**Product**
A petrol-engined, cold-water pressure washer on a wheeled cart, with hose, spray gun and nozzles.

**Who needs it**
Contractors, farms and rental yards that clean machines, concrete and siding where there is no mains power.

**Cleaning**
- At least 200 bar at the pump outlet and 13 L/min
- User can turn it down to 60 bar or less
- Spray patterns from pencil jet to wide fan; draws detergent at low pressure
- Gun may be shut while the engine runs

**Handling**
- One person rolls it over gravel and kerbs; under 200 N to lift it into rolling position
- Trigger pull under 60 N at mid-trigger; trigger can be blocked
- At most 70 kg dry, with hose and gun
- At most 1,100 x 650 x 800 mm with everything stowed on board

**Life and safety**
- Outdoor, wet use
- 1,000 h at full pressure before the pump's drive bearings need replacing; seals may be changed sooner
- Factor of 2 against yield in parts under full pressure

**Must fit**
- Our contract engine: 7.5 kW at 3,400 rpm, horizontal shaft 25.4 x 73.8 mm with 6.35 mm key; SAE J609 face with 146.05 mm pilot and four 3/8-16 holes on 165.1 mm; foot holes 196 x 86 mm, shaft 106 mm above the feet
- Garden hose, 3/4-11.5 thread
- Trade quick couplings: 3/8 in for hose, 1/4 in for nozzles
- Our 20 m pressure hose, 17 mm outside, 6 kg

**Business**
- 4,000 a year
- Factory cost at most US$520, engine included
- We are a mid-size equipment maker with general machining, fabrication, painting and assembly. Regional suppliers offer plastics, rubber, every common kind of casting and forging, extrusion, stamping, springs, heat treatment and plating.

# The design

**What 7.5 kW can pump**

I rate the pump at 234 bar, which leaves room above the 200 bar asked. Three 15 mm plungers with a 9 mm stroke sweep 177 mm² x 9 mm x 3 x 3,400 rpm = 16.2 L/min. That takes 23.4 MPa x 16.2 L/min = 6.3 kW, so the engine has power left for friction. Each plunger pushes back with 23.4 x 177 = 4.1 kN. This load sizes the rods, crankshaft, bearings and crankcase.

**Direct drive and a crank**

A belt drive to 1,450 rpm would be kinder to the seals. The pump would then need 2.3 times the displacement, plus pulleys, a tensioner and a guard. Cost and mass both count against it. The engine's keyed shaft goes straight into the pump's hollow crankshaft, and a flange picks up the 146.05 mm pilot.

An axial pump with a swash plate has fewer pieces. But its thrust bearing carries on average one and a half plungers, 5.3 kN even at 200 bar. For 1,000 h it needs a rating of about 31 kN. With a crank, two bearings share the load. The 6305 ball bearing sees a cube-mean load of 3.64 kN against a rating of 23.4 kN: about 266 million turns, or 1,300 h. A needle bearing, NA4908, goes round the hollow end, where the 40 mm journal leaves room for the socket and keyway.

**Engine along the cart**

Engine and pump together are about 550 mm long. Set across the cart, they would have to sit between the tyres, because the engine's shroud hangs below the tyres' tops. With two 100 mm tyres that makes 750 mm, against 650 allowed. So the shaft runs fore and aft. The axle lies under the engine, and the pump sits toward the handle.

The base is a 3 mm steel box, open below, 330 x 490 mm. It is laser-cut and folded, with two welded corners, which saves the many cuts and joints of a tube frame. Two 260 mm pneumatic tyres take gravel and kerbs, and two rubber feet stop the cart from rolling. Handle and bumper are 28 x 1.5 mm tube bent to a 56 mm radius. Sleeves through the tube keep the carriage bolts from crushing it.

**The pump's dry and wet halves**

Only the head and the parts beyond it hold pressure. The head is duplex stainless steel, which also stands the water; forged brass would yield at the edges of its cross bores. The crankcase holds oil and is die-cast aluminium, which saves mass and money.

Aluminium rods run on hardened eccentrics and drive stainless guide pistons through 12 mm pins. The pressure in the rod's small eye is 4,130 N / (12 x 13 mm) = 26.5 MPa. Ceramic sleeves on the pistons' stems run in the water seals. As a piston moves, the room behind its oil seal changes by 2.5 cm³. Six 3 mm holes through the piston let it breathe and drain, to spare the seal. Air passes them at about 10 m/s, almost without pressure; the effect of oil has to be measured.

Each water seal is followed by a lantern ring that returns leakage to the inlet, then a low-pressure seal. Two bores under pressure push the head away with 2 x 10.6 kN, which eight M6 screws hold: the outer ones take up to 4.2 kN each, against some 9 kN of preload in class 8.8. Gussets lead the outer screws' pull into the crankcase walls. All six valves are alike: a steel disc on a stainless seat, in a snap-on acetal cage under a screwed plug.

**Shutting the gun with the engine running**

A plain relief valve would hold full pressure and turn 6.3 kW into heat in the water. Instead, a check plunger traps pressure in the hose, and that pressure lifts a piston that opens a bypass at low pressure. The piston's 10 mm land works against an 8 mm seat, a net 28.3 mm². The spring's 721 N therefore trips it at 25.5 MPa. Four turns of the knob slacken the spring by 6 mm at 106 N/mm, which brings that down to about 3 MPa. A locked setting screw under the knob fixes the upper limit. A thermal valve dumps the circulating water once it reaches 63 °C.

If the unloader sticks with the gun shut, the head or hose could burst. So a relief valve sits on the head's outlet gallery, ahead of the check plunger, with its spout toward the deck. It opens at 265 bar, above the unloader's 255, and must pass the full 16.2 L/min below the hose's 280 bar. At that pressure the flow needs an opening of only 2 mm², which a 6 mm seat gives at 0.1 mm of lift. The 15 bar in hand push on such a seat with 42 N, so the spring may be as stiff as 400 N/mm.

**Gun and nozzles**

The poppet closes with the water pressure, so it shuts by itself. At 25.5 MPa on a 4.5 mm seat, plus the spring, it takes 419 N to open. The trigger's levers are 9 and 80 mm, which gives 47 N at mid-trigger. A swinging latch blocks the trigger.

Five tips sit in grommets on the handle's panel. One gives a pencil jet and three give fans of different width, each with about the flow of a 1.35 mm hole. The fifth is wide, so pressure falls and a venturi at the pump outlet draws detergent.

**Processes at 4,000 a year**

- Crankcase, covers, flange and rods are die-cast. The cost aim favours this: the dies are paid for over years of output, and cored holes save machining. It asks for draft, even walls and stock on bored seats.
- The head and unloader housing are forged in duplex stainless steel, with 5 degrees of draft, and solution-annealed. The bypass fitting is forged brass. All three are then drilled with straight passages. Seal bores have 30 degree lead-ins.
- Tips, bypass seat and shutter, and gun poppet are turned from 420 stainless and hardened, because fast water wears them.
- The cart's sheet, tube and wire are cut and bent without dedicated press tools. Only the rim halves are drawn.
- Gun shells, trigger, knob and collars are injection-moulded with draft and even walls.

We buy the engine, tyres, hose, couplings, bearings, seals, ceramic sleeves, relief and thermal valves and screws.

**Order of assembly**

Feet, bumper and wheels go on the welded, coated base, then the engine on its rubber mounts. In the pump, pistons and rods enter the crankcase after the oil seals. The crankshaft is threaded through the rods' undivided eyes, and bearings, flange and covers follow. Next come the ceramic sleeves, the loaded head and the bench-set unloader. The bypass seat's thread gets anti-seize paste, since it is stainless in stainless. The pump slides onto the keyed shaft and is bolted up. Handle, tips, hose and gun come last.

**Check against the brief**

- Flow, 13 L/min: to be tested. The swept 16.2 leaves 20% for losses.
- Pressure, 200 bar: to be tested. The pump is rated at 234 and the unloader trips at 255.
- Turn-down to 60 bar: met by calculation, at about 30.
- Spray patterns: five tips, but the fans' widths are to be tested. Detergent suction: to be tested; it depends on a sharp inlet edge at the venturi's jet.
- Gun shut while running: to be tested, also with the unloader blocked, so that the relief valve takes the full flow.
- Rolling over gravel and kerbs: to be tested.
- Lifting force, 200 N: to be tested. With the mass centre estimated 190 mm behind the axle, 590 N x 190 / 670 = 167 N.
- Trigger: met by calculation, 47 N against 60; the latch blocks it.
- Mass: met by calculation, 60 kg against 70. The engine is taken at 24 kg and has to be weighed.
- Size: met, 979 x 557 x 706 mm with the gun stowed, within 1,100 x 650 x 800.
- Drive bearings, 1,000 h: met by calculation, with 1,300 h for the ball bearing and far more for the needle bearing (3.5 kN on a rating of 43). The rods' plain eyes are to be tested in an endurance run.
- Factor of 2 on yield: not fully shown yet. The unloader's barrels carry 74 to 84 MPa at 234 bar, about half the yield of forged brass. The edges of the head's cross bores are estimated at 120 to 180 MPa, and at the 280 bar that the relief valve allows they reach 180 x 280 / 234 = 215 MPa. So the head and the unloader housing are forged in duplex stainless steel, which yields at 450 MPa, 2.1 times as much. It costs more to buy and to drill. The unloader's piston is bronze, because a stainless one could seize in a stainless bore. The gun seat reaches 2 only in cold-drawn bar, which its order names. As the 2.1 rests on an estimate, the head's edges need a finite-element analysis before release. So do the brass hollow bolts, whose cross holes carry pressure and tightening together. Proof and fatigue tests are needed.
- Engine, garden hose, couplings and pressure hose: met. The deck's holes are at 196 x 86 mm, the flange's on 165.1 mm round a 146.05 mm pilot, and the socket clears the 73.8 mm shaft's end by 2 mm. The inlet is 3/4-11.5, the couplers are 3/8 and 1/4 in, and the hanger takes the 17 mm hose.
- Outdoor, wet use: to be tested. Most exposed steel is painted or zinc-plated, and the water valves are brass and stainless.
- Cost: not costed; the US$520 stays open until suppliers' quotes are added up. Direct drive, die casting and an aluminium crankcase serve it; the stainless head and unloader housing and the relief valve add to it.

One weak spot remains. The pump hangs from the engine's flange, its middle 210 mm behind the rear mounts, so the mounts and the base's deck need a vibration test.

design.py (build123d, millimetres) builds the pieces and their assembly, and ends with product, the parts list, where each made piece names the folder of its shop programs. Its other words: bodies: what moves as one, the first standing still; joins: how the copies of a body hold; joints: a tree, each at 0 in the pose drawn; stops: copies that meet at the end of a range; loops: pins that close a linkage; followers: pushed along until they touch; rolls: how it runs on the floor; springs: their two ends; order: each copy with the way it comes from, and how far; show: about six seconds of the product at work; along: threaded on before the wire is fixed; yearly: how many are made in a year; spec: the ratings, loads, sizes and flows of such a product. Part 1 of 4:

FILE: design.py
"""Petrol pressure washer: cart, triplex pump with unloader, gun and tips, round a bought engine."""
from math import atan2, copysign, cos, degrees, radians, sin, sqrt, tan

from build123d import *


X, Y, Z = Vector(1, 0, 0), Vector(0, 1, 0), Vector(0, 0, 1)
CUT = Mode.SUBTRACT

# Base. The axle lies at y = 0, the bumper toward -y.
SHEET, SHEET_R = 3, 3
HALF, FRONT, REAR, DECK = 165, -85, 405, 195
SIDE_LOW, FRONT_LOW, NOTCH_LOW, NOTCH_X, SIDE_R, CORNER_GAP = 58, 123, 140, 131, 20, 0.8
FOOT_D, FOOT_H, FOOT_WEB, LEDGE, LEDGE_R = 60, 22, 9, 75, 15
FEET = [(s * 130, REAR - 40) for s in (-1, 1)]
BOLT_HOLE, NECK_HOLE, AXLE_HOLE = 9, 8.8, 16.3

# Wheels
TYRE_D, TYRE_W, TRACK, AXLE_D = 260, 100, 228, 16
RIM_T, RIM_R, STEM_HOLE, STEM_Z = 1.5, 5, 8.8, 11
# Radius and height of the sheet's middle: a well, deep enough to lever the far bead over the flange, then the bead's seat
RIM_LINE = [(14, 4.75), (19, 4.75), (26, 0.75), (34.5, 0.75), (36, 19), (49.5, 24), (50.2, 39), (57, 43), (61, 43)]
HUB_D, HUB_BORE, HUB_IN, HUB_OUT = 28, 22, -59.5, 18
BUSH_L, BUSH_FLANGE = 13, 3
AXLE_END = TRACK + HUB_OUT + BUSH_FLANGE + 11

# Handle, bumper and hooks
TUBE_D, TUBE_WALL, TUBE_R = 28, 1.5, 56
SLEEVE_D, SLEEVE_MOUTH = 15, 12.4  # keeps the bolts from crushing the tube
LEG_X = HALF - SHEET - TUBE_D / 2
LEAN, SLOPE, RAKE = 12.5, 35, 7
STUB_WAY, LEG_WAY, GRIP_WAY = (Y + Z).normalized(), Z.rotate(Axis.X, -LEAN), Y.rotate(Axis.X, SLOPE)
KNEE = Vector(0, 463, 230)
SHOULDER = KNEE + LEG_WAY * 384
HANDLE_SIDE = [KNEE - STUB_WAY * 220, KNEE, SHOULDER, SHOULDER + GRIP_WAY * 152]
HANDLE_BOLTS = [KNEE - STUB_WAY * s for s in (123, 197)]
ELBOW, POST_WAY = Vector(0, -194, 177.5), Z.rotate(Axis.X, RAKE)
BUMPER_SIDE = [ELBOW + Y * 245, ELBOW, ELBOW + POST_WAY * 263]
BUMPER_BOLTS = [ELBOW + Y * s for s in (139, 219)]
WIRE_D, WIRE_R, HOOK_X, HOOK_H = 8, 12, 210, 42
GUN_HOOK, LANCE_HOOK = SHOULDER + GRIP_WAY * 22, ELBOW + POST_WAY * 138
HANGER_ROOT, HANGER_X, HANGER_REACH, HANGER_RISE = KNEE + LEG_WAY * 256, 108, 182, 78

# Panel and spray tips
PANEL_T, PANEL_R, PANEL_H, PANEL_TOP, PANEL_LIP, LIP_X = 1.5, 2, 178, 50, 14, 128
PANEL_FOLD = 90 - LEAN - SLOPE
TIP_PITCH, TIP_ROW, GROMMET_HOLE, GROMMET_BORE = 50, 34, 16, 11.6
TIP_XS = [k * TIP_PITCH for k in range(-2, 3)]
PLUG_D, TIP_L, TIP_SEAT, TIP_BORE, COLLAR_H, COLLAR_TAPER = 11.8, 30, 10, 6, 9, 0.2  # 1/4 in quick-coupler plug
# The bore ends in a 60 degree cone, which a V slot opens: the narrower the V, the wider the fan. All but the soap tip pass as much as a hole of 1.35.
TIPS = {"0": (0, 1.5, 1.35), "15": (120, 1.5, 1.6), "25": (90, 1.5, 1.8), "40": (60, 1.5, 2.1), "soap": (60, 3, 5.6)}  # the V's angle and depth, the cone's width at its foot

HOSE_D, HOSE_PITCH, COIL_R, COIL_Y, COIL_LAYERS = 17, 16, 147, 574, (7, 6, 6)
SIPHON_D = 9.5  # the detergent tube hangs beside it

# Engine: 1 x 2-29/32 in keyed shaft, four 3/8-16 holes on a 6.5 in circle, 5-3/4 in pilot (SAE J609)
MOUNT_H, SHAFT_HEIGHT, ENGINE_FOOT = 12, 106, 22
AXIS_X, AXIS_Z, PTO_Y, CYLINDER_Y, CYLINDER_TILT = 25, DECK + MOUNT_H + SHAFT_HEIGHT, 140, 98, 27
MOUNTS = [(x, y) for x in (-85, 111) for y in (-22, 64)]
PTO_D, PTO_L, KEY_W, KEY_L, PILOT_D, PILOT_H, PTO_CIRCLE = 25.4, 73.8, 6.35, 50.8, 146.05, 2.5, 165.1

# Pump drive, about the crank axis at the middle plunger; the head lies toward -x
PUMP_Y, PITCH, THROW, ROD_L = 274, 32, 4.5, 48
BORES, PHASES = (-PITCH, 0, PITCH), (90, 210, 330)
ECC_D, ECC_W, NECK_D, HOLLOW_D, COLLAR_D, COLLAR_L, ABUTMENT_D, ABUTMENT_L = 36, 16, 26, 40, 45, 10, 32, 2
NECK_R = 1.5  # the fillet at each end of the crankshaft's necks
HOLLOW_END, HOLLOW_FLOOR = PTO_Y - PUMP_Y + 4, PTO_Y - PUMP_Y + 76
BEARING_Y, BEARING_D = 57, 62
DRIVE_BEARING, END_BEARING = (HOLLOW_D, BEARING_D, 22), (25, BEARING_D, 17)  # NA4908 floats, 6305 locates the shaft: bore, outside, width
CASE_CLIP, SHAFT_CLIP = (65, 2, 2.15), (23.9, 1.2, 1.3)  # DIN 472 and DIN 471: the groove's diameter, the clip's and the groove's width
BIG_END, BIG_W, SMALL_END, SMALL_W, WRIST_D, WRIST_L, WRIST_SEAT = 46, 15, 19, 13, 12, 20.5, 11.95
GUIDE_D, PISTON_BACK, PISTON_FRONT, STEM_D, PLUNGER_D, PLUNGER_L = 24, 9, 17, 8, 15, 52
FORK_W, FORK_END = SMALL_W + 0.5, 10
VENT_D, VENT_R, VENT_ANGLES = 3, 9.3, (-25, 0, 25)  # the room before the oil seal breathes through a row of holes above the oil, and drains through one below
STEM_END, STEM_GROOVE = PISTON_FRONT + PLUNGER_L + 7, PISTON_FRONT + 28
PLAY, END_PLAY, SEAT_GRIP, SHAFT_GRIP, STOCK = 0.05, 0.2, 0.02, 0.01, 0.6

# Crankcase and its covers
CASE_REAR, CASE_FRONT, CASE_W, CASE_H, CASE_WALL, PAD_Y, NOSE = 40, -38.5, 114, 81, 4, 86, -92
FIN_PITCH, FIN_TOP, EAR_D, FILLER = 10.5, 44.5, 13, (20, 21)
COVER_SCREWS = [(y, z) for y in (-4 * FIN_PITCH, 0, 4 * FIN_PITCH) for z in (-43.5, 43.5)]
GASKET_T, GASKET_SET, COVER_T, COVER_EAR = 1, 0.85, 4, 6
RETAINER_D, RETAINER_L, OIL_SEAL_D, OIL_SEAL_DEPTH, WEEP_X, GUIDE_SPLIT = 29, 12, 25, 20, -78.5, -53
BOSS_CORES, BOSS_CORE_L = [(y, z) for y in (-47, -16, 16, 47) for z in (-11, 11)], 38
GUSSET_T, GUSSET_H, GUSSET_L = 5, 26, 42  # gussets lead the outer head screws' pull into the top and bottom walls
FLANGE_L, FLANGE_W, FLANGE_T, FLANGE_FLOOR, SHAFT_SEAL_D, CAP_T = PUMP_Y - PAD_Y - PTO_Y, 156, 8, 6, 52, 6

# Head and valves
HEAD_HALF, HEAD_TOP, HEAD_LOW, HEAD_FRONT, PLUG_FACE, GAUGE_FACE = 58, 42, -42, -135, -143, -139
PORT_Z, OUTLET_X, INLET_X, VALVE_D, VALVE_DEPTH, PLUG_L = 27, -122, -104.5, 16, 30, 12
HEAD_SCREWS = [(k * PITCH / 2, z) for k in (-3, -1, 1, 3) for z in (-12, 12)]
SEAT_H, SEAT_BORE, DISC_D, DISC_T, VALVE_LIFT, CAGE_CAP, CAGE_FLAT = 6, 8.5, 11.8, 1.4, 2, 16, 7.7
CAGE_FOOT, CATCH_Z, CATCH_D, CATCH = 4, 5.2, 12.4, 0.3  # the cage's legs snap under a lip of the seat
# The packing, from the crankcase on: retainer with the low-pressure seal, lantern ring, back-up ring, water seal
RETAINER_IN, LOW_SEAL_D, LOW_SEAL_L, LANTERN_L, PACKING_RING_T, WATER_SEAL_L, PACKING_NIP, PACKING_BORE = 5, 20, 4, 5, 2, 6, 0.3, 15.3
SEAL_DEPTH, RETURN_SLANT = RETAINER_IN + LANTERN_L + PACKING_RING_T + WATER_SEAL_L - PACKING_NIP, 25

# Unloader and injector
BONDED_T, SMALL_BONDED_T, BANJO_W, BANJO_D, BARREL_D = 2, 1.5, 28, 28, 27
UNLOADER_X, UNLOADER_Y = -147, HEAD_HALF + BONDED_T + BANJO_W / 2
UP, DOWN, OUT, CHECK_SEAT = 28, -27, -28, -7  # the housing's faces, from where its bores cross
PILOTED_L, BACKUP_T, EYE_GROOVE_W, CHECK_BORE = 12, 1.2, 16, 6
BYPASS_UP, BYPASS_OUT, BYPASS_SEAT, BYPASS_BORE, BYPASS_LIFT, CHECK_LIFT = 21, -19, DOWN + PILOTED_L, 8, 1.2, 2.5
LOWER_LAND, UPPER_LAND, SHUTTER_TOP = 7, 10, -3.5
GUIDE_HEX, GUIDE_NECK, GUIDE_TOP, SPOOL_TOP, PLATE_T, ADJUST_TURNS = 6, 17, 25.5, 54.5, 3, 4
KNOB_D, KNOB_L, KNOB_Z, ADJUSTER_D, KNOB_DRAFT = 37, 78, 5.5, 30, 1
INJECTOR_HEX, INJECTOR_AF, JET_D, THROAT_D, BARB_AT, BARB_FLOOR = 20, 24, 2.1, 3, 13, 8.5

# Gun: x toward the tip from the shells' nose
GUN_X, PIPE_D, PIPE_BORE, PIPE_THREAD, PIPE_IN = 186, 14, 7, 11, 13.2
PIPE_NOSE, PIPE_NOSE_D = 4.2, 11.2  # a pipe comes tight when its nose meets the port's floor
SHELL_LINE = [(0, 16), (-30, 26), (-114, 26), (-122, -10), (-110, -50), (-120, -165), (-66, -165), (-66, -54), (-20, -54), (0, -20)]
GUARD_LINE = [(-17, -44), (10, -108), (-4, -159), (-67.5, -159)]
SHELL_H, SHELL_WALL, SHELL_R, GUN_SCREWS = 15, 2.5, 6, [(-107, 13), (-35, 15), (-18, -24), (-102, -85), (-106, -150)]
BODY_XS, BODY_YS, BODY_T, GUN_VALVE_Y, GUN_SEAT_X, GUN_INLET_X, GUN_CROSS_X = (-98, -56), (-46, 15), 20, -24, -80, -86, -73
GUN_SEAT_D, GUN_SEAT_L, GUN_BORE, GUN_STEM, GLAND_D, GLAND_L, PAD_D = 8, 11, 4.5, 3.5, 5.9, 3.4, 5
NOSE_RIBS = [-6 * k for k in (1, 2, 3, 4)]
TRIGGER_AT, TRIGGER_T, TRIGGER_RANGE, GUN_LIFT = (-46, -15), 12, [-9, 4], 2  # squeezed at -9; from 0 to 4 it is slack, so that the valve always shuts
LATCH_AT, LATCH_L, LATCH_T, LATCH_GAP = (-74, -120), 38, 4, 0.2  # swung out, it keeps the trigger in its slack
LATCH_HUB, DETENT_D, DETENT_DEPTH, DETENT_END = 9.6, 5, 1, 22  # a sprung ball drops into a notch of its hub at either end
DETENT_R = (LATCH_HUB + DETENT_D) / 2 - DETENT_DEPTH
INLET_PIPE_L, BARREL_PIPE_L, LANCE_L, GRIP_AT, GRIP_L, GRIP_D, RIB_PITCH = 146.5, 328.5, 556.5, 14, 225, 33, 9

# Springs: outside, wire, active coils, fitted length, free length
SPRINGS = {"Valve spring": (8, 0.6, 5, CAGE_CAP - SEAT_H - DISC_T, 12), "Main spring": (20, 4, 6, 40, 46.8), "Check spring": (8, 0.6, 4, 10, 13),
           "Ball spring": (3.6, 0.3, 12, 10.2, 10.8), "Gun spring": (6.5, 0.8, 4, 8.5, 11.3), "Latch spring": (4.8, 0.8, 11, 13.8, 18.5)}

# Threads: diameter, pitch
M5, M6, M8, M8F, M10F, M18F, M24F = (5, 0.8), (6, 1), (8, 1.25), (8, 1), (10, 1), (18, 1), (24, 1.5)
G14, G38, UNC38 = (13.16, 1.337), (16.66, 1.337), (9.525, 1.588)  # G1/4, G3/8, 3/8-16

# Machined holes: each step is (tool, diameter, depth), a tap also has its pitch
# At that depth, "lead" is a seal's 30 degree lead-in and "groove" a recess, each with its width; "sink" is a 90 degree seat
LEAD, SHORT_LEAD = 0.6, 0.45
M6_HOLE = [("drill", 5, 16), ("tap", M6[0], 13.5, M6[1])]
PAD_HOLE = [("drill", 5, 24), ("tap", M6[0], 21.5, M6[1])]
M10_PORT = [("flat", 9, 10), ("tap", M10F[0], 8.2, M10F[1])]
M18_PORT = [("flat", 19.5, 2.8), ("lead", 19.5, 0, SHORT_LEAD), ("flat", 17, 13), ("tap", M18F[0], 11.5, M18F[1])]
PILOTED_PORT = [("fit", 19.5, 5.3), M18_PORT[1], ("flat", 17, PILOTED_L + 3), ("tap", M18F[0], PILOTED_L + 1.5, M18F[1])]
G14_PORT = [("flat", 11.8, PIPE_IN), ("tap", G14[0], 11.1, G14[1])]
G38_PORT = [("flat", 15.25, 14.2), ("tap", G38[0], 12.1, G38[1])]
VALVE_PORT = [*M18_PORT[:2], ("flat", 17, VALVE_DEPTH - 5.4), M18_PORT[3], ("fit", VALVE_D, VALVE_DEPTH), ("lead", VALVE_D, VALVE_DEPTH - 5.4, SHORT_LEAD)]
M18_END = [(16.6, -10), (18, -9.3), (18, -2.8), (16.3, -2.8), (16.3, 0)]  # its male end, with the O-ring's groove
PILOTED_END = [(16.6, -PILOTED_L), (18, 0.7 - PILOTED_L), (18, -5.3), (16.3, -5.3), (16.3, -2.5), (19.5 - PLAY, -2.5), (19.5 - PLAY, 0)]  # and one that a pilot centres


def square(circle):
    """Four places on a bolt circle."""
    return [(a * circle / sqrt(8), b * circle / sqrt(8)) for a in (-1, 1) for b in (-1, 1)]


PAD_SCREWS = square(BEARING_D + 18)
CASE_HOLES = [  # mouth, way in, steps
    *[((CASE_REAR, y, z), -X, M6_HOLE) for y, z in COVER_SCREWS],
    *[((NOSE, y, z), X, M6_HOLE) for y, z in HEAD_SCREWS],
    *[((NOSE, y, 0), X, [("fit", RETAINER_D, RETAINER_L), ("fit", OIL_SEAL_D, OIL_SEAL_DEPTH), ("fit", GUIDE_D, 60)]) for y in BORES],
    *[((x, s * PAD_Y, z), Y * -s, PAD_HOLE) for s in (-1, 1) for x, z in PAD_SCREWS],
    ((0, -PAD_Y, 0), Y, [("bore", BEARING_D - SEAT_GRIP, 2 * PAD_Y + 0.3)]),  # N7
    *[((0, s * PAD_Y, 0), Y * -s, [("groove", CASE_CLIP[0], PAD_Y - BEARING_Y, CASE_CLIP[2])]) for s in (-1, 1)],
    ((*FILLER, FIN_TOP - 1), -Z, [("flat", 22, 0), ("flat", 15.25, 13), ("tap", G38[0], 10.5, G38[1])]),
    ((*FILLER, 1 - FIN_TOP), Z, [("flat", 18, 0), ("flat", 9, 12), ("tap", M10F[0], 10, M10F[1])]),
    *[((WEEP_X, y, -18), Z, [("drill", 2.5, 8)]) for y in BORES]]
HEAD_HOLES = [
    *[((NOSE, y, 0), -X, [("fit", RETAINER_D, RETAINER_IN), ("lead", RETAINER_D, 0, LEAD), ("fit", GUIDE_D, SEAL_DEPTH), ("lead", GUIDE_D, RETAINER_IN, LEAD), ("flat", 18, 38)]) for y in BORES],
    *[((HEAD_FRONT, y, z), X, [("flat", 11, 0), ("drill", 6.6, 45)]) for y, z in HEAD_SCREWS],
    *[((PLUG_FACE, y, -PORT_Z), X, VALVE_PORT + [("drill", SEAT_BORE, INLET_X - PLUG_FACE)]) for y in BORES],
    *[((OUTLET_X, y, HEAD_TOP), -Z, VALVE_PORT + [("drill", 8, HEAD_TOP + PORT_Z - 3)]) for y in BORES],
    ((OUTLET_X, HEAD_HALF, PORT_Z), -Y, G38_PORT + [("drill", 8, HEAD_HALF + PITCH)]),
    ((OUTLET_X, -HEAD_HALF, PORT_Z), Y, G38_PORT + [("drill", 8, HEAD_HALF - PITCH - 4)]),  # for the relief valve
    *[((INLET_X, s * HEAD_HALF, -PORT_Z), Y * -s, G38_PORT + [("drill", 11, HEAD_HALF + 1)]) for s in (-1, 1)],
    ((GAUGE_FACE, PITCH, PORT_Z), X, [("flat", 17, 0), ("flat", 9, 13), ("tap", M10F[0], 11, M10F[1])]),
    ((INLET_X, 0, HEAD_LOW + 1), Z, [("flat", 17, 0), ("flat", 9, 14), ("tap", M10F[0], 12, M10F[1])])]
RETURN_HOLES = [((NOSE - RETAINER_IN - LANTERN_L / 2, y, -GUIDE_D / 2), (-Z).rotate(Axis.Y, RETURN_SLANT), [("drill", 3.5, 13)]) for y in BORES]  # from the lantern rings to the inlet gallery
HOUSING_RING, BYPASS_RING, LAND_DEPTH = OUTLET_X - UNLOADER_X, INLET_X - UNLOADER_X, PILOTED_L + 3
HOUSING_HOLES = [
    ((HOUSING_RING, BANJO_W / 2, 0), -Y, [("drill", 17, BANJO_W + 2), ("groove", 20, (BANJO_W - EYE_GROOVE_W) / 2, EYE_GROOVE_W)]),
    ((0, 0, UP), -Z, PILOTED_PORT + [("ream", LOWER_LAND, UP - 1), ("lead", LOWER_LAND, LAND_DEPTH, LEAD)]),
    ((-7.4, 0, UP - LAND_DEPTH), -Z, [("drill", 2, 7.5)]),  # leads the hose's pressure under the piston
    ((0, 0, DOWN), Z, [*PILOTED_PORT[:2], ("flat", 17, PILOTED_L + 6), PILOTED_PORT[3], ("flat", 9, 4 - DOWN)]),
    ((OUT, 0, 0), X, M18_PORT + [("flat", 13, CHECK_SEAT - OUT), ("ream", CHECK_BORE, HOUSING_RING - OUT - 5), ("sink", 8.8, CHECK_SEAT - OUT)])]
BYPASS_HOLES = [
    ((BYPASS_RING, BANJO_W / 2, 0), -Y, [("drill", 17, BANJO_W + 2), ("groove", 22, (BANJO_W - EYE_GROOVE_W) / 2, EYE_GROOVE_W)]),
    ((0, 0, BYPASS_UP), -Z, [("fit", 12, 11), ("lead", 12, 0, LEAD), ("drill", 7, BYPASS_UP)]),
    ((BYPASS_OUT, 0, 0), X, G38_PORT + [("drill", 11, BYPASS_RING - BYPASS_OUT - 4)])]
GUN_SEAT_IN, GLAND_IN = GUN_SEAT_X - BODY_XS[0], GUN_SEAT_X + GUN_SEAT_L - BODY_XS[0]
GUN_HOLES = [
    ((BODY_XS[0], GUN_VALVE_Y, 0), X, M10_PORT + [("flat", 9, GUN_SEAT_IN), ("fit", GUN_SEAT_D, GLAND_IN), ("lead", GUN_SEAT_D, GUN_SEAT_IN, SHORT_LEAD),
                                                  ("flat", GLAND_D, GLAND_IN + GLAND_L), ("lead", GLAND_D, GLAND_IN, SHORT_LEAD), ("ream", GUN_STEM, 43)]),
    ((BODY_XS[1], 0, 0), -X, G14_PORT + [("drill", 6, BODY_XS[1] - GUN_CROSS_X)]),
    ((GUN_INLET_X, BODY_YS[0], 0), Y, G14_PORT + [("drill", 6, GUN_VALVE_Y - BODY_YS[0])]),
    ((GUN_CROSS_X, BODY_YS[1] - 0.5, 0), -Y, [("flat", 17, 0)] + M10_PORT + [("drill", 5, BODY_YS[1] - GUN_VALVE_Y - 1)])]
GUN_SEAT_HOLES = [((4, 0, 7.3), -X, [("drill", 3.5, 8)])]
LANTERN_HOLES = [((s * GUIDE_D / 2, 0, LANTERN_L / 2), X * -s, [("drill", 1.6, 5)]) for s in (-1, 1)]
BARB_HOLES = [((0, INJECTOR_AF / 2, BARB_AT), -Y, [("flat", 8.2, 1.5), ("lead", 8.2, 0, 0.3), ("flat", 7, BARB_FLOOR), ("tap", M8F[0], 7, M8F[1]), ("drill", 1.5, 11.3)])]
BANJO_HOLES = [((9, 0, -BONDED_T - BANJO_W / 2), -X, [("drill", 9, 18)])]
CHECK_HOLES = [((5, 0, 5), -X, [("drill", 3.5, 10)])]
PISTON_HOLES = [((GUIDE_D / 2, 0, 0), -X, [("ream", WRIST_SEAT, GUIDE_D + 1)]),
                *[(Vector(0, s * VENT_R, FORK_END).rotate(Axis.Z, a), Z, [("drill", VENT_D, 8)]) for s in (-1, 1) for a in VENT_ANGLES]]
ROD_HOLES = [((0, 0, BIG_W / 2), -Z, [("bore", ECC_D, BIG_W + 0.5)]), ((-ROD_L, 0, SMALL_W / 2), -Z, [("ream", WRIST_D, SMALL_W + 2)]),
             ((0, -BIG_END / 2, 0), Y, [("drill", 3, 7)]), ((-ROD_L, -SMALL_END / 2, 0), Y, [("drill", 3, 5)])]  # an oil hole in each eye


# Features that many pieces share
def facing(at, way, x_dir=None):
    """The plane at a point whose normal is way."""
    return Plane(at, x_dir or (Y if abs(Vector(way).X) > 0.9 else X), way)


def on(at, way, x_dir=None):
    return facing(at, way, x_dir).location


def up(z):
    return Pos(0, 0, z)

def spun(rows, at=Plane.XY, mode=Mode.ADD):
    """Revolves an outline of (diameter, height) rows about the plane's normal."""
    with BuildSketch(Plane(at.origin, at.x_dir, -at.y_dir)) as outline:
        with BuildLine():
            Polyline([(d / 2, z) for d, z in rows], close=True)
        make_face()
    revolve(outline.sketch, Axis(at.origin, at.z_dir), mode=mode)


def post(d, at, way, length, draft=0, mode=Mode.ADD):
    """A round bar or boss, which narrows by its draft."""
    spun([(0, 0), (d, 0), (d - 2 * length * tan(radians(draft)), length), (0, length)], facing(at, way), mode)


def block(xs, ys, zs, r=0, along=None, at=Plane.XY, mode=Mode.ADD):
    """A box between limits, with all its edges rounded, or those along one axis."""
    box = Solid.make_box(xs[1] - xs[0], ys[1] - ys[0], zs[1] - zs[0], Plane((xs[0], ys[0], zs[0])))
    add(at * (box.fillet(r, box.edges().filter_by(along) if along else box.edges()) if r else box), mode=mode)

def hexagon(af, z0, z1, mode=Mode.ADD):
    """A hexagon with chamfered corners."""
    corners, c = af / cos(radians(30)), 0.06 * af
    with BuildPart(mode=Mode.PRIVATE) as bar:
        spun([(0, z0), (corners - 2 * c, z0), (corners, z0 + c), (corners, z1 - c), (corners - 2 * c, z1), (0, z1)])
        with BuildSketch(Plane.XY.offset(z0)):
            RegularPolygon(af / 2, 6, major_radius=False)
        extrude(amount=z1 - z0, mode=Mode.INTERSECT)
    add(bar.part, mode=mode)


def drafted(shape, at, length, draft, mode=Mode.ADD):
    """Extrudes a flat shape from a plane, up or down, narrowing by its draft."""
    prisms = [Solid.extrude_taper(face, Z * abs(length), draft) for face in shape.faces()]
    add([at * (p if p.center().Z * length > 0 else p.mirror(Plane.XY)) for p in prisms], mode=mode)


def outline(points, r=0):
    """A flat shape with rounded corners."""
    with BuildSketch(mode=Mode.PRIVATE) as shape:
        with BuildLine():
            Polyline(points, close=True)
        make_face()
        if r:
            fillet(shape.vertices(), r)
    return shape.sketch


def oblong(w, h, r=0, at=(0, 0)):
    return outline([(at[0] + a * w / 2, at[1] + b * h / 2) for a, b in ((-1, -1), (1, -1), (1, 1), (-1, 1))], r)


def strip(points, t, r):
    """The section of a bent sheet, from its middle line and inside radius."""
    with BuildSketch(mode=Mode.PRIVATE) as section:
        with BuildLine():
            FilletPolyline(points, radius=r + t / 2)
        trace(line_width=t)
    return section.sketch


def bent(points, r, d, wall=0):
    """Tube or wire bent through corner points."""
    with BuildLine(mode=Mode.PRIVATE) as path:
        FilletPolyline(points, radius=r)
    with BuildSketch(facing(points[0], (points[1] - points[0]).normalized())) as section:
        Circle(d / 2)
        if wall:
            Circle(d / 2 - wall, mode=CUT)
    sweep(section.sketch, path.wire())


def machine(holes):
    """Cuts a table of holes. A step of no depth is a spot face."""
    cuts = []
    for at, way, steps in holes:
        with BuildPart(mode=Mode.PRIVATE) as hole:
            for tool, d, depth, *more in steps:
                if tool == "lead":
                    rows = [(0, depth), (d + 2 * more[0], depth), (d, end := depth + more[0] / tan(radians(30))), (0, end)]
                elif tool == "groove":
                    rows = [(0, depth), (d, depth), (d, depth + more[0]), (0, depth + more[0])]
                elif tool == "sink":
                    rows = [(0, depth), (d, depth), (0, depth + d / 2)]
                else:
                    rows = [(0, -3), (d, -3), (d, depth), (0, depth + (d / 2 / tan(radians(70)) if tool == "drill" else 0))]
                spun(rows, facing(at, way))
        cuts.append(hole.part)
    add(cuts, mode=CUT)


def hoop(side, x):
    """The corner points of a frame with two like sides."""
    return [p - X * x for p in side] + [p + X * x for p in reversed(side)]


def turned(rows):
    with BuildPart() as part:
        spun(rows)
    return part.part


def ring(bore, d, h):
    return turned([(bore, 0), (d, 0), (d, h), (bore, h)])


# Cart
def make_base():
    """The rear wall carries the feet, and is MIG-welded to both side walls, inside, along the whole of each corner."""
    t, bend = SHEET / 2, SHEET + SHEET_R
    inner = (FRONT + SHEET + CORNER_GAP, REAR - SHEET - CORNER_GAP)
    with BuildPart() as base:
        deck = [(t - HALF, NOTCH_LOW), (t - HALF, DECK - t), (HALF - t, DECK - t), (HALF - t, NOTCH_LOW)]
        extrude(Plane.XZ.offset(-FRONT - bend) * strip(deck, SHEET, SHEET_R), REAR - FRONT - 2 * bend, dir=Y)
        for x in (-HALF, HALF - SHEET):
            with BuildSketch(Plane.YZ.offset(x)) as wall:
                add(outline([(inner[0], SIDE_LOW), (inner[1], SIDE_LOW), (inner[1], NOTCH_LOW), (inner[0], NOTCH_LOW)]))
                fillet(wall.vertices().group_by(Axis.Y)[0].sort_by(Axis.X)[0], SIDE_R)
            extrude(amount=SHEET, dir=X)
        ends = [(FRONT + t, NOTCH_LOW), (FRONT + t, DECK - t), (REAR - t, DECK - t), (REAR - t, NOTCH_LOW)]
        extrude(Plane.YZ * strip(ends, SHEET, SHEET_R), NOTCH_X, both=True)
        block((-HALF, HALF), (FRONT, FRONT + SHEET), (FRONT_LOW, NOTCH_LOW))
        ledge = [(REAR - t, NOTCH_LOW), (REAR - t, FOOT_H + t), (REAR - LEDGE, FOOT_H + t)]
        extrude(Plane.YZ * strip(ledge, SHEET, SHEET_R), HALF, both=True)
        fillet([e for e in base.edges().filter_by(Axis.Z) if abs(e.center().Y - REAR + LEDGE) < 0.1], LEDGE_R)
        with BuildSketch(Plane.YZ):
            with Locations((0, TYRE_D / 2)):
                Circle(AXLE_HOLE / 2)
            with Locations([(p.Y, p.Z) for p in HANDLE_BOLTS + BUMPER_BOLTS]):
                Rectangle(NECK_HOLE, NECK_HOLE)
        extrude(amount=HALF, both=True, mode=CUT)
        for (x, y), z in [(p, DECK) for p in MOUNTS] + [(p, FOOT_H + SHEET) for p in FEET]:
            post(BOLT_HOLE, (x, y, z), -Z, SHEET, mode=CUT)
    return base.part


def make_axle():
    return turned([(0, -AXLE_END), (AXLE_D - 2, -AXLE_END), (AXLE_D, 1 - AXLE_END), (AXLE_D, AXLE_END - 1), (AXLE_D - 2, AXLE_END), (0, AXLE_END)])


HANDLE_PATH, BUMPER_PATH = hoop(HANDLE_SIDE, LEG_X), hoop(BUMPER_SIDE, LEG_X)
HANDLE_HOLES = [(p + X * s * (LEG_X + TUBE_D / 2), X * -s, [("drill", SLEEVE_D + 0.2, TUBE_D + 1)]) for p in HANDLE_BOLTS for s in (-1, 1)]
BUMPER_HOLES = [(p + X * s * (LEG_X + TUBE_D / 2), X * -s, [("drill", SLEEVE_D + 0.2, TUBE_D + 1)])
                for p, s in [(p, s) for p in BUMPER_BOLTS for s in (-1, 1)] + [(LANCE_HOOK, 1)]]
HANGER_PATH = [HANGER_ROOT - X * (LEG_X - TUBE_D / 2), *hoop([HANGER_ROOT, HANGER_ROOT + Y * HANGER_REACH, HANGER_ROOT + Y * HANGER_REACH + Z * HANGER_RISE], HANGER_X),
               HANGER_ROOT + X * (LEG_X - TUBE_D / 2)]
GUN_HOOK_PATH = [X * (LEG_X + TUBE_D / 2), X * HOOK_X, X * HOOK_X + Z * HOOK_H]
LANCE_HOOK_PATH, HOOK_THREAD = [X * (LEG_X - 28), X * HOOK_X, X * HOOK_X + Z * HOOK_H], 54


def make_frame(path, holes):
    """The handle or the bumper."""
    with BuildPart() as frame:
        bent(path, TUBE_R, TUBE_D, TUBE_WALL)
        machine(holes)
    return frame.part


def make_sleeve():
    """Its mouths are countersunk for the bolt's square neck."""
    c = (SLEEVE_MOUTH - BOLT_HOLE) / 2
    return turned([(BOLT_HOLE, c), (SLEEVE_MOUTH, 0), (SLEEVE_D, 0), (SLEEVE_D, TUBE_D), (SLEEVE_MOUTH, TUBE_D), (BOLT_HOLE, TUBE_D - c)])


def make_wire(path):
    """The hose hanger or a hook."""
    with BuildPart() as wire:
        bent(path, WIRE_R, WIRE_D)
    return wire.part


PANEL_SLOPE = Plane.XY.rotated((-PANEL_FOLD, 0, 0))  # the underside of the tips' ledge


def make_panel():
    t, fold, bend = PANEL_T / 2, radians(PANEL_FOLD), PANEL_T + PANEL_R
    top = PANEL_SLOPE.from_local_coords((0, PANEL_TOP, t))
    with BuildPart() as panel:
        extrude(Plane.YZ * strip([(bend - PANEL_H, t), (t * tan(fold / 2), t), (top.Y, top.Z)], PANEL_T, PANEL_R), LEG_X, both=True)
        extrude(Plane.YZ * strip([(t - PANEL_H, PANEL_T - PANEL_LIP), (t - PANEL_H, t), (20 - PANEL_H, t)], PANEL_T, PANEL_R), LIP_X, both=True)
        with BuildSketch(PANEL_SLOPE):
            with Locations([(x, TIP_ROW) for x in TIP_XS]):
                Circle(GROMMET_HOLE / 2)
        extrude(amount=PANEL_T, mode=CUT)
    return panel.part


def make_foot():
    with BuildPart() as foot:
        spun([(BOLT_HOLE, FOOT_H), (FOOT_D, FOOT_H), (FOOT_D - 2, 0), (28, 0), (26, FOOT_H - FOOT_WEB), (BOLT_HOLE, FOOT_H - FOOT_WEB)])
        fillet(foot.edges().group_by(Axis.Z)[0].sort_by(SortBy.LENGTH)[-1], 6)
    return foot.part


STEM_AT = Vector(RIM_LINE[3][0] + (RIM_LINE[4][0] - RIM_LINE[3][0]) * (STEM_Z - RIM_LINE[3][1]) / (RIM_LINE[4][1] - RIM_LINE[3][1]), 0, STEM_Z)


def make_rim(valve_hole):
    with BuildPart() as rim:
        revolve(Plane.XZ * strip(RIM_LINE, RIM_T, RIM_R), Axis.Z)
        if valve_hole:
            post(STEM_HOLE, STEM_AT - X * 4, X, 8, mode=CUT)
    return rim.part


def make_hub():
    return turned([(HUB_BORE, HUB_IN), (HUB_D, HUB_IN), (HUB_D, HUB_OUT), (HUB_BORE, HUB_OUT)])


def tip_cone(depth, eye):
    """The heights at which a tip's cone begins and ends."""
    return [TIP_L - depth + (eye - d) / 2 / tan(radians(30)) for d in (TIP_BORE, 0)]


def make_tip(vee, depth, eye):
    start, end = tip_cone(depth, eye)
    with BuildPart() as tip:
        spun([(0, 0), (PLUG_D - 2, 0), (PLUG_D, 1), (PLUG_D, 8), (9.4, 8), (9.4, 12), (PLUG_D, 12), (PLUG_D, TIP_L - COLLAR_H - 2), (13, TIP_L - COLLAR_H - 2),
              (13, TIP_L - COLLAR_H), (TIP_SEAT, TIP_L - COLLAR_H), (TIP_SEAT - COLLAR_TAPER, TIP_L - 0.5), (TIP_SEAT - 1.2, TIP_L), (0, TIP_L)])
        spun([(0, 0), (TIP_BORE, 0), (TIP_BORE, start), (0, end)], mode=CUT)
        if vee:
            side = depth * tan(radians(vee / 2))
            extrude(Plane.YZ * outline([(0, TIP_L - depth), (side, TIP_L), (-side, TIP_L)]), PLUG_D, both=True, mode=CUT)
        else:
            post(eye, (0, 0, 0), Z, TIP_L, mode=CUT)
    return tip.part


def make_collar():
    bore = TIP_SEAT - 0.08
    with BuildPart() as collar:
        spun([(bore, 0), (14, 0), (14.4, COLLAR_H - 2), (24, COLLAR_H - 2), (24, COLLAR_H), (bore - COLLAR_TAPER, COLLAR_H)])
        with BuildSketch(mode=Mode.PRIVATE) as ribs:
            with PolarLocations(8.8, 10):
                Rectangle(5, 1.4)
        drafted(ribs.sketch, up(COLLAR_H - 2), -5, 1.5)
    return collar.part


# Pump drive
ECCENTRICS = [Vector(THROW * cos(radians(a)), THROW * sin(radians(a)), y) for a, y in zip(PHASES, BORES)]
WRISTS = [Vector(c.X - sqrt(ROD_L ** 2 - c.Y ** 2), 0, c.Z) for c in ECCENTRICS]
CLIP_Z, KEY_TOP, KEYWAY_L = BEARING_Y + END_BEARING[2], 15.7, 56
SHAFT_END, SOCKET_D, KEYWAY_W = CLIP_Z + 4, PTO_D + 0.03, KEY_W + PLAY  # it slides on the largest shaft and key of the standard
END_JOURNAL, DRIVE_JOURNAL = END_BEARING[0] + SHAFT_GRIP, HOLLOW_D + 3 * SHAFT_GRIP  # k5; and n5 where the shaft is hollow and no clip holds the ring
RUN_OUT_D, RUN_OUT = 32, (HOLLOW_END + KEYWAY_L - 1, HOLLOW_END + KEYWAY_L + 3)  # the keyway ends in a groove
NECKS = list(zip((COLLAR_L - BEARING_Y, *[y + ECC_W / 2 for y in BORES]), (*[y - ECC_W / 2 for y in BORES], BEARING_Y - ABUTMENT_L)))


def make_crankshaft():
    seat, drive, (groove, _, width) = END_JOURNAL, DRIVE_JOURNAL, SHAFT_CLIP
    collar, abutment = NECKS[0][0] + NECK_R, NECKS[-1][1] - NECK_R
    with BuildPart() as shaft:
        spun([(0, SHAFT_END), (seat - 2, SHAFT_END), (seat, SHAFT_END - 1), (seat, CLIP_Z + width), (groove, CLIP_Z + width), (groove, CLIP_Z), (seat, CLIP_Z), (seat, BEARING_Y),
              (ABUTMENT_D, BEARING_Y), (ABUTMENT_D, abutment), (NECK_D, abutment), (NECK_D, collar),
              (COLLAR_D, collar), (COLLAR_D, -BEARING_Y), (drive, -BEARING_Y), (drive, HOLLOW_END + 2), (drive - 2, HOLLOW_END),
              (SOCKET_D + 1, HOLLOW_END), (SOCKET_D, HOLLOW_END + 0.5), (SOCKET_D, HOLLOW_FLOOR), (0, HOLLOW_FLOOR)])
        post(RUN_OUT_D, Z * RUN_OUT[0], Z, RUN_OUT[1] - RUN_OUT[0], mode=CUT)
        with Locations(ECCENTRICS):
            Cylinder((ECC_D - PLAY) / 2, ECC_W + 2 * NECK_R)
        for z0, z1 in NECKS:
            revolve(Plane.XZ * oblong(NECK_D, z1 - z0, NECK_R, (NECK_D, (z0 + z1) / 2)), Axis.Z, mode=CUT)
        block((0, KEY_TOP), (-KEYWAY_W / 2, KEYWAY_W / 2), (HOLLOW_END, HOLLOW_END + KEYWAY_L), mode=CUT)
    return shaft.part


def rod_casting():
    with BuildPart() as rod:
        post(BIG_END, (0, 0, 0), Z, BIG_W / 2, 2)
        post(SMALL_END, (-ROD_L, 0, 0), Z, SMALL_W / 2, 2)
        drafted(outline([(-ROD_L, -6.5), (-15, -9), (-15, 9), (-ROD_L, 6.5)]), up(0), SMALL_W / 2 - 0.5, 2)
        drafted(outline([(10.5 - ROD_L, -3.8), (-24, -5), (-24, 5), (10.5 - ROD_L, 3.8)], 2), up(SMALL_W / 2), -4.5, 5, CUT)
        post(ECC_D - 0.4, (0, 0, BIG_W / 2), -Z, BIG_W / 2, 2, CUT)
        post(ECC_D + 1.2, (0, 0, BIG_W / 2), -Z, 1.6, 30, CUT)  # lead-in, to thread the shaft through
        post(WRIST_D - 0.6, (-ROD_L, 0, SMALL_W / 2), -Z, SMALL_W / 2, 3, CUT)
        mirror(about=Plane.XY)
    return rod.part


def machined(blank, holes, xs=(-200, 200), ys=(-200, 200), zs=(-200, 200)):
    """A casting or forging, faced to limits and drilled."""
    with BuildPart() as part:
        add(blank)
        block(xs, ys, zs, mode=Mode.INTERSECT)
        machine(holes)
    return part.part


def make_rod():
    return machined(rod_casting(), ROD_HOLES)


def make_piston():
    d, stem = GUIDE_D - PLAY, STEM_D
    with BuildPart() as piston:
        spun([(0, -PISTON_BACK), (d - 1, -PISTON_BACK), (d, 0.5 - PISTON_BACK), (d, PISTON_FRONT - 0.5), (d - 1, PISTON_FRONT), (stem, PISTON_FRONT),
              (stem, STEM_GROOVE - 1.1), (5.7, STEM_GROOVE - 1.1), (5.7, STEM_GROOVE + 1.1), (stem, STEM_GROOVE + 1.1), (stem, STEM_END - 0.8), (stem - 1.6, STEM_END), (0, STEM_END)])
        block((-FORK_W / 2, FORK_W / 2), (-d, d), (-PISTON_BACK, FORK_END), mode=CUT)
        machine(PISTON_HOLES)
    return piston.part


def make_wrist_pin():
    d, h = WRIST_D - 0.03, WRIST_L / 2
    return turned([(0, -h), (d - 1, -h), (d, 0.5 - h), (d, h - 0.5), (d - 1, h), (0, h)])


def case_room():
    """The oil space, open to the rear."""
    with BuildPart(mode=Mode.PRIVATE) as room:
        drafted(oblong(CASE_W - 2 * CASE_WALL, CASE_H - 2 * CASE_WALL, 5), facing((CASE_REAR + STOCK, 0, 0), -X), CASE_REAR + STOCK - CASE_FRONT - CASE_WALL, 1.1)
    return room.part


def case_casting():
    rear, front = facing((CASE_REAR + STOCK, 0, 0), -X), facing((CASE_FRONT + 1, 0, 0), -X)
    length, nose = CASE_REAR + STOCK - CASE_FRONT, CASE_FRONT + 1 - NOSE + STOCK
    with BuildPart() as case:
        drafted(oblong(CASE_W, CASE_H, 5 + CASE_WALL), rear, length, 1)
        with BuildSketch(mode=Mode.PRIVATE) as fins:
            with GridLocations(FIN_PITCH, 0, 9, 1):
                Rectangle(4, 2 * FIN_TOP)
        drafted(fins.sketch, rear, length, 0.7)
        drafted(oblong(2 * FIN_PITCH, 2 * FIN_TOP, at=(FILLER[1], 0)), rear, 36, 0.7)  # pads for dipstick and drain plug
        for y, z in COVER_SCREWS:
            post(EAR_D, (CASE_REAR + STOCK, y, z), -X, 21, 1.5)
        for y in BORES:
            post(GUIDE_D + 11.5, front.origin + Y * y, -X, nose, 0.8)
        for y, z in HEAD_SCREWS:
            post(EAR_D - 1, front.origin + Y * y + Z * z, -X, nose, 0.8)
        for y, z in HEAD_SCREWS[:2] + HEAD_SCREWS[-2:]:
            for along, t, h in ((0, GUSSET_T, GUSSET_H), (GUSSET_L, GUSSET_T - 1.5, 4)):
                with BuildSketch(facing(front.origin - X * along + Y * y + Z * (z + copysign(h / 2, z)), -X)):
                    Rectangle(t, h)
            loft()
        for y in (-PITCH / 2, PITCH / 2):
            drafted(oblong(8, 20, at=(y, 0)), front, nose, 0.8)
        for side in (-1, 1):
            root, pad = CASE_W / 2 - CASE_WALL + 1, (0, side * (PAD_Y + STOCK), 0)
            for d, (x, z) in [(BEARING_D + 10, (0, 0))] + [(EAR_D, p) for p in PAD_SCREWS]:
                post(d, (x, side * root, z), Y * side, PAD_Y + STOCK - root, 1)
            post(BEARING_D - 0.4, pad, Y * -side, PAD_Y - root + 5, 1, CUT)
            post(BEARING_D + 2.4, pad, Y * -side, 3.2, 30, CUT)  # lead-in for bearing and O-ring
        add(case_room(), mode=CUT)
        for y in BORES:
            spun([(0, 0), (RETAINER_D - 0.5, 0), (OIL_SEAL_D - 0.6, OIL_SEAL_DEPTH - 8), (OIL_SEAL_D - 1.2, OIL_SEAL_DEPTH), (GUIDE_D - 0.5, OIL_SEAL_DEPTH),
                  (GUIDE_D - 1.3, GUIDE_SPLIT - NOSE + STOCK), (GUIDE_D - 0.5, nose + CASE_WALL), (0, nose + CASE_WALL)], facing((NOSE - STOCK, y, 0), X), CUT)
        for at, way, steps in CASE_HOLES:
            if steps == M6_HOLE:
                post(4.6, Vector(at) - way * STOCK, way, 15, 2.5, CUT)
            if steps == PAD_HOLE:  # a stepped pin cores out the long ear
                spun([(0, 0), (7.4, 0), (6.6, 8), (4.8, 8), (3.9, 26.5), (0, 26.5)], facing(Vector(at) - way * STOCK, way), CUT)
        for y, z in BOSS_CORES:
            post(8, (CASE_FRONT + CASE_WALL, y, z), -X, BOSS_CORE_L, 1.6, CUT)
    return case.part


def make_crankcase():
    return machined(case_casting(), CASE_HOLES, (NOSE, CASE_REAR), (-PAD_Y, PAD_Y))


def cover_outline():
    with BuildSketch(mode=Mode.PRIVATE) as shape:
        RectangleRounded(CASE_W, CASE_H, 5 + CASE_WALL)
        with Locations(COVER_SCREWS):
            Circle(EAR_D / 2)
    return shape.sketch


def cover_casting():
    with BuildPart() as cover:
        drafted(cover_outline(), up(-STOCK), COVER_T + STOCK, 3)
        with BuildSketch(mode=Mode.PRIVATE) as fins:
            with GridLocations(FIN_PITCH, 0, 9, 1):
                SlotOverall(CASE_H - 14, 3.5, rotation=90)
        drafted(fins.sketch, up(COVER_T), 7, 4)
        for x, y in COVER_SCREWS:
            post(EAR_D - 1, (x, y, COVER_T), Z, COVER_EAR - COVER_T, 5)
            post(7.3, (x, y, COVER_EAR), -Z, COVER_EAR + STOCK, 3, CUT)
    return cover.part


def make_cover():
    with BuildPart() as cover:
        add(cover_casting())
        split(bisect_by=Plane.XY)
    return cover.part


def make_gasket():
    with BuildPart() as gasket:
        with BuildSketch():
            add(cover_outline())
            RectangleRounded(CASE_W - 2 * CASE_WALL, CASE_H - 2 * CASE_WALL, 5, mode=CUT)
            with Locations(COVER_SCREWS):
                Circle(3.25, mode=CUT)
        extrude(amount=GASKET_T)
    return gasket.part


FLANGE_SPIGOT = PAD_Y - BEARING_Y - DRIVE_BEARING[2] - END_PLAY
CAP_SPIGOT, SPIGOT_GROOVE, RECESS_Z = PAD_Y - CLIP_Z - END_PLAY, -3.5, FLANGE_L - PILOT_H - 0.5

def turn_spigot(length):
    """Faces a cover and turns the spigot that enters a bearing's bore, with its O-ring groove."""
    d, root, g = BEARING_D - SEAT_GRIP - PLAY, BEARING_D - 2.4, SPIGOT_GROOVE
    spun([(0, -length), (d - 1, -length), (d, 0.5 - length), (d, g - 1.1), (root, g - 1.1), (root, g + 1.1), (d, g + 1.1), (d, 0), (120, 0), (120, -20), (0, -20)], mode=CUT)

def flange_casting():
    bore, top, low = BEARING_D, FLANGE_L + STOCK, -FLANGE_SPIGOT - STOCK
    with BuildPart() as flange:
        drafted(oblong(FLANGE_W, FLANGE_W, 12), up(top), -FLANGE_T - STOCK, 2)
        spun([(0, low), (bore + 0.8, low), (bore + 1.4, -STOCK), (102, -STOCK), (126, top - 1), (0, top - 1)])
        for angle in range(45, 360, 90):
            with BuildSketch(Plane.XY.offset(FLANGE_L - FLANGE_T).rotated((0, 0, angle))):
                with Locations((61, 0)):
                    Rectangle(22, 5)
            with BuildSketch(Plane.XY.offset(6).rotated((0, 0, angle))):
                with Locations((49.5, 0)):
                    Rectangle(2, 3)
            loft()
        spun([(0, low), (SHAFT_SEAL_D - 0.6, low), (SHAFT_SEAL_D - 1.4, 1.5), (45, 1.5), (44.5, FLANGE_FLOOR), (94, FLANGE_FLOOR),
              (115, FLANGE_L - PILOT_H - 1), (PILOT_D - 1.2, FLANGE_L - PILOT_H - 1), (PILOT_D - 0.7, top), (0, top)], mode=CUT)
        for x, y in PAD_SCREWS:
            post(7.3, (x, y, -STOCK), Z, FLANGE_FLOOR + STOCK, 3, CUT)
        for x, y in square(PTO_CIRCLE):
            post(11.2, (x, y, top), -Z, FLANGE_T + STOCK, 3, CUT)
    return flange.part


def make_flange():
    with BuildPart() as flange:
        add(flange_casting())
        turn_spigot(FLANGE_SPIGOT)
        post(SHAFT_SEAL_D, (0, 0, 2), -Z, 12, mode=CUT)
        spun([(0, RECESS_Z), (PILOT_D, RECESS_Z), (PILOT_D, FLANGE_L), (240, FLANGE_L), (240, FLANGE_L + 2), (0, FLANGE_L + 2)], mode=CUT)
    return flange.part


def cap_casting():
    bore, low, width = BEARING_D, -CAP_SPIGOT - STOCK, 2 * PAD_SCREWS[-1][0] + EAR_D
    with BuildPart() as cap:
        drafted(oblong(width, width, EAR_D / 2), up(-STOCK), CAP_T + STOCK, 2)
        post(bore + 1.6, (0, 0, -STOCK), -Z, CAP_SPIGOT, 2)
        post(bore - 7, (0, 0, low), Z, 1 - low, 4, CUT)
        for x, y in PAD_SCREWS:
            post(7.3, (x, y, -STOCK), Z, CAP_T + STOCK, 3, CUT)
    return cap.part


def make_cap():
    with BuildPart() as cap:
        add(cap_casting())
        turn_spigot(CAP_SPIGOT)
    return cap.part


# Head and valves
HEAD_PARTING, FORGE_STOCK = -113, 1


def head_forging():
    parting, front = Plane.YZ.offset(HEAD_PARTING), HEAD_FRONT - FORGE_STOCK
    w, low, top = HEAD_HALF + 3, HEAD_LOW - 1.8, HEAD_TOP + 3
    with BuildPart() as head:
        shape = oblong(2 * w, top - low, 7, (0, (top + low) / 2))
        drafted(shape, parting, NOSE + FORGE_STOCK - HEAD_PARTING, 5)
        drafted(shape, parting, front - HEAD_PARTING, 5)
        fillet(head.faces().sort_by(Axis.X)[0].edges() + head.faces().sort_by(Axis.X)[-1].edges(), 1.5)
        for y in BORES:
            post(29, (front + 1, y, 0), -X, 7.5, 24)
            post(27.6, (front + 2, y, -PORT_Z), -X, front + 2 - PLUG_FACE + FORGE_STOCK, 5)
            drafted(oblong(20, 28, 4, (y, PORT_Z - 2)), Plane.YZ.offset(front + 1), GAUGE_FACE - FORGE_STOCK - front - 1, 10)
    return head.part


def make_head():
    return machined(head_forging(), HEAD_HOLES + RETURN_HOLES, (PLUG_FACE, NOSE), (-HEAD_HALF, HEAD_HALF), (-60, HEAD_TOP))


RETAINER_GROOVE = 2.6


def make_retainer():
    """It centres the head on the crankcase, and is clamped between the two."""
    d, g, front, back = RETAINER_D - PLAY, RETAINER_GROOVE, RETAINER_IN, -RETAINER_L
    return turned([(PACKING_BORE, back), (d - 0.4, back), (d, back + 0.2), (d, g - 1.1), (26.6, g - 1.1), (26.6, g + 1.1), (d, g + 1.1), (d, front - 0.3), (d - 0.6, front),
                   (LOW_SEAL_D + 0.6, front), (LOW_SEAL_D, front - 0.8), (LOW_SEAL_D, front - LOW_SEAL_L), (PACKING_BORE, front - LOW_SEAL_L)])


def make_lantern():
    """It backs the water seal, and lets inlet water round the plunger behind it."""
    d, near, far = GUIDE_D - PLAY, LANTERN_L / 2 - 1, LANTERN_L / 2 + 1
    with BuildPart() as lantern:
        spun([(17, 0), (d, 0), (d, near), (22, near), (22, far), (d, far), (d, LANTERN_L - 0.3), (d - 0.6, LANTERN_L), (PACKING_BORE, LANTERN_L), (PACKING_BORE, far), (17, far)])
        machine(LANTERN_HOLES)
    return lantern.part


def make_valve_seat():
    neck = CATCH_D - 2 * CATCH - 0.1
    return turned([(SEAT_BORE, 0), (12.8, 0), (12.8, 2.6), (VALVE_D - 0.1, 2.6), (VALVE_D - 0.1, CAGE_FOOT), (neck, CAGE_FOOT), (neck, CATCH_Z), (CATCH_D, CATCH_Z),
                   (CATCH_D, CATCH_Z + 0.25), (neck, SEAT_H), (SEAT_BORE, SEAT_H)])


def make_valve_disc():
    return turned([(0, 0), (DISC_D, 0), (DISC_D, DISC_T), (0, DISC_T)])


CAGE_TOP = VALVE_DEPTH - PLUG_L


def cage_cross(z0, w0, z1, w1, rows):
    """Four tapered pieces of a turned outline."""
    with BuildPart(mode=Mode.PRIVATE) as cross:
        for turn in (45, -45):
            extrude(Rot(0, 0, turn) * (Plane.XZ * outline([(-w0 / 2, z0), (w0 / 2, z0), (w1 / 2, z1), (-w1 / 2, z1)])), VALVE_D, both=True)
        spun(rows, mode=Mode.INTERSECT)
    return cross.part


def cage_windows():
    """The mould reaches the barbs through them."""
    low = CATCH_Z - 0.2
    return cage_cross(low, 2.8, CAGE_TOP, 3.2, [(9.2, low), (CATCH_D - 2 * CATCH, low), (CATCH_D, CATCH_Z), (CATCH_D + 0.3, CAGE_TOP), (8.8, CAGE_TOP)])


def make_valve_cage():
    stop, barb = SEAT_H + DISC_T + VALVE_LIFT, CATCH_D - 2 * CATCH
    with BuildPart() as cage:
        leg = [(barb, CAGE_CAP), (barb, CATCH_Z - 0.5), (CATCH_D, CAGE_FOOT), (VALVE_D - 0.2, CAGE_FOOT), (VALVE_D + 0.6, CAGE_CAP)]
        add(cage_cross(CAGE_FOOT, 2.2, CAGE_CAP, 2.6, leg))  # slim, so that none covers a passage
        spun([(0, stop), (3.2, stop), (3.6, CAGE_CAP), (VALVE_D + 0.6, CAGE_CAP), (VALVE_D + 0.7, CAGE_TOP), (0, CAGE_TOP)])
        add(cage_windows(), mode=CUT)
        block((CAGE_FLAT, VALVE_D), (-VALVE_D, VALVE_D), (CAGE_CAP, CAGE_TOP), mode=CUT)  # keeps the gate's scar off the bore
    return cage.part


def hexed(rows, af, z0, z1, bore=None):
    """A piece turned from hexagon bar."""
    with BuildPart() as part:
        spun(rows)
        hexagon(af, z0, z1)
        if bore:
            spun(bore, mode=CUT)
    return part.part


def make_valve_plug():
    """It bears on the middle of the cage's cap, which gives a little."""
    return hexed([(0, -PLUG_L), (6, -PLUG_L), (8, 1 - PLUG_L), (15, 1 - PLUG_L), (15, -10), *M18_END, (0, 0)], 24, 0, 6)


def make_port_plug():
    return hexed([(0, -8), (8.6, -8), (10, -7.3), (10, -2), (8.6, -2), (8.6, 0), (0, 0)], 14, 0, 5)


def make_spring(name):
    d, wire, _, fitted, _ = SPRINGS[name]
    return ring(d - 2 * wire, d, fitted)


# Unloader and injector
BANJO_L, BANJO_BORE = BANJO_W + 2 * BONDED_T + 10, 11


def make_banjo_bolt():
    waist = -BONDED_T - BANJO_W / 2
    with BuildPart() as bolt:
        add(hexed([(0, -BANJO_L), (14.8, -BANJO_L), (G38[0], 1 - BANJO_L), (G38[0], 0), (0, 0)], 24, 0, 7))
        machine([((0, 0, -BANJO_L), Z, [("drill", BANJO_BORE, BANJO_L + waist + 5)]), *BANJO_HOLES])
    return bolt.part


def tee_forging(ring_x, out, low, top, d):
    """A banjo eye, a barrel along x and an upright barrel; the ends are domed for draft."""
    with BuildPart() as tee:
        for way in (Y, -Y):
            post(BANJO_D + 2, (ring_x, 0, 0), way, BANJO_W / 2 + FORGE_STOCK, 5)
        end = ring_x - out + FORGE_STOCK
        spun([(0, 0), (BARREL_D - 2, 0), (BARREL_D - 2, ring_x - 4), (BARREL_D - 1, ring_x + 4), (BARREL_D - 1, end - 1), (BARREL_D - 4, end), (0, end + 1)], facing((ring_x, 0, 0), -X))
        foot = [(0, low - 2), (d - 3, low - 1), (d, low)] if low else [(0, 0), (d, 0)]
        spun([*foot, (d, top), (d - 3, top + 1), (0, top + 2)], facing((0, 0, 0), Z))
    return tee.part


def housing_forging():
    return tee_forging(HOUSING_RING, OUT, DOWN, UP, BARREL_D)
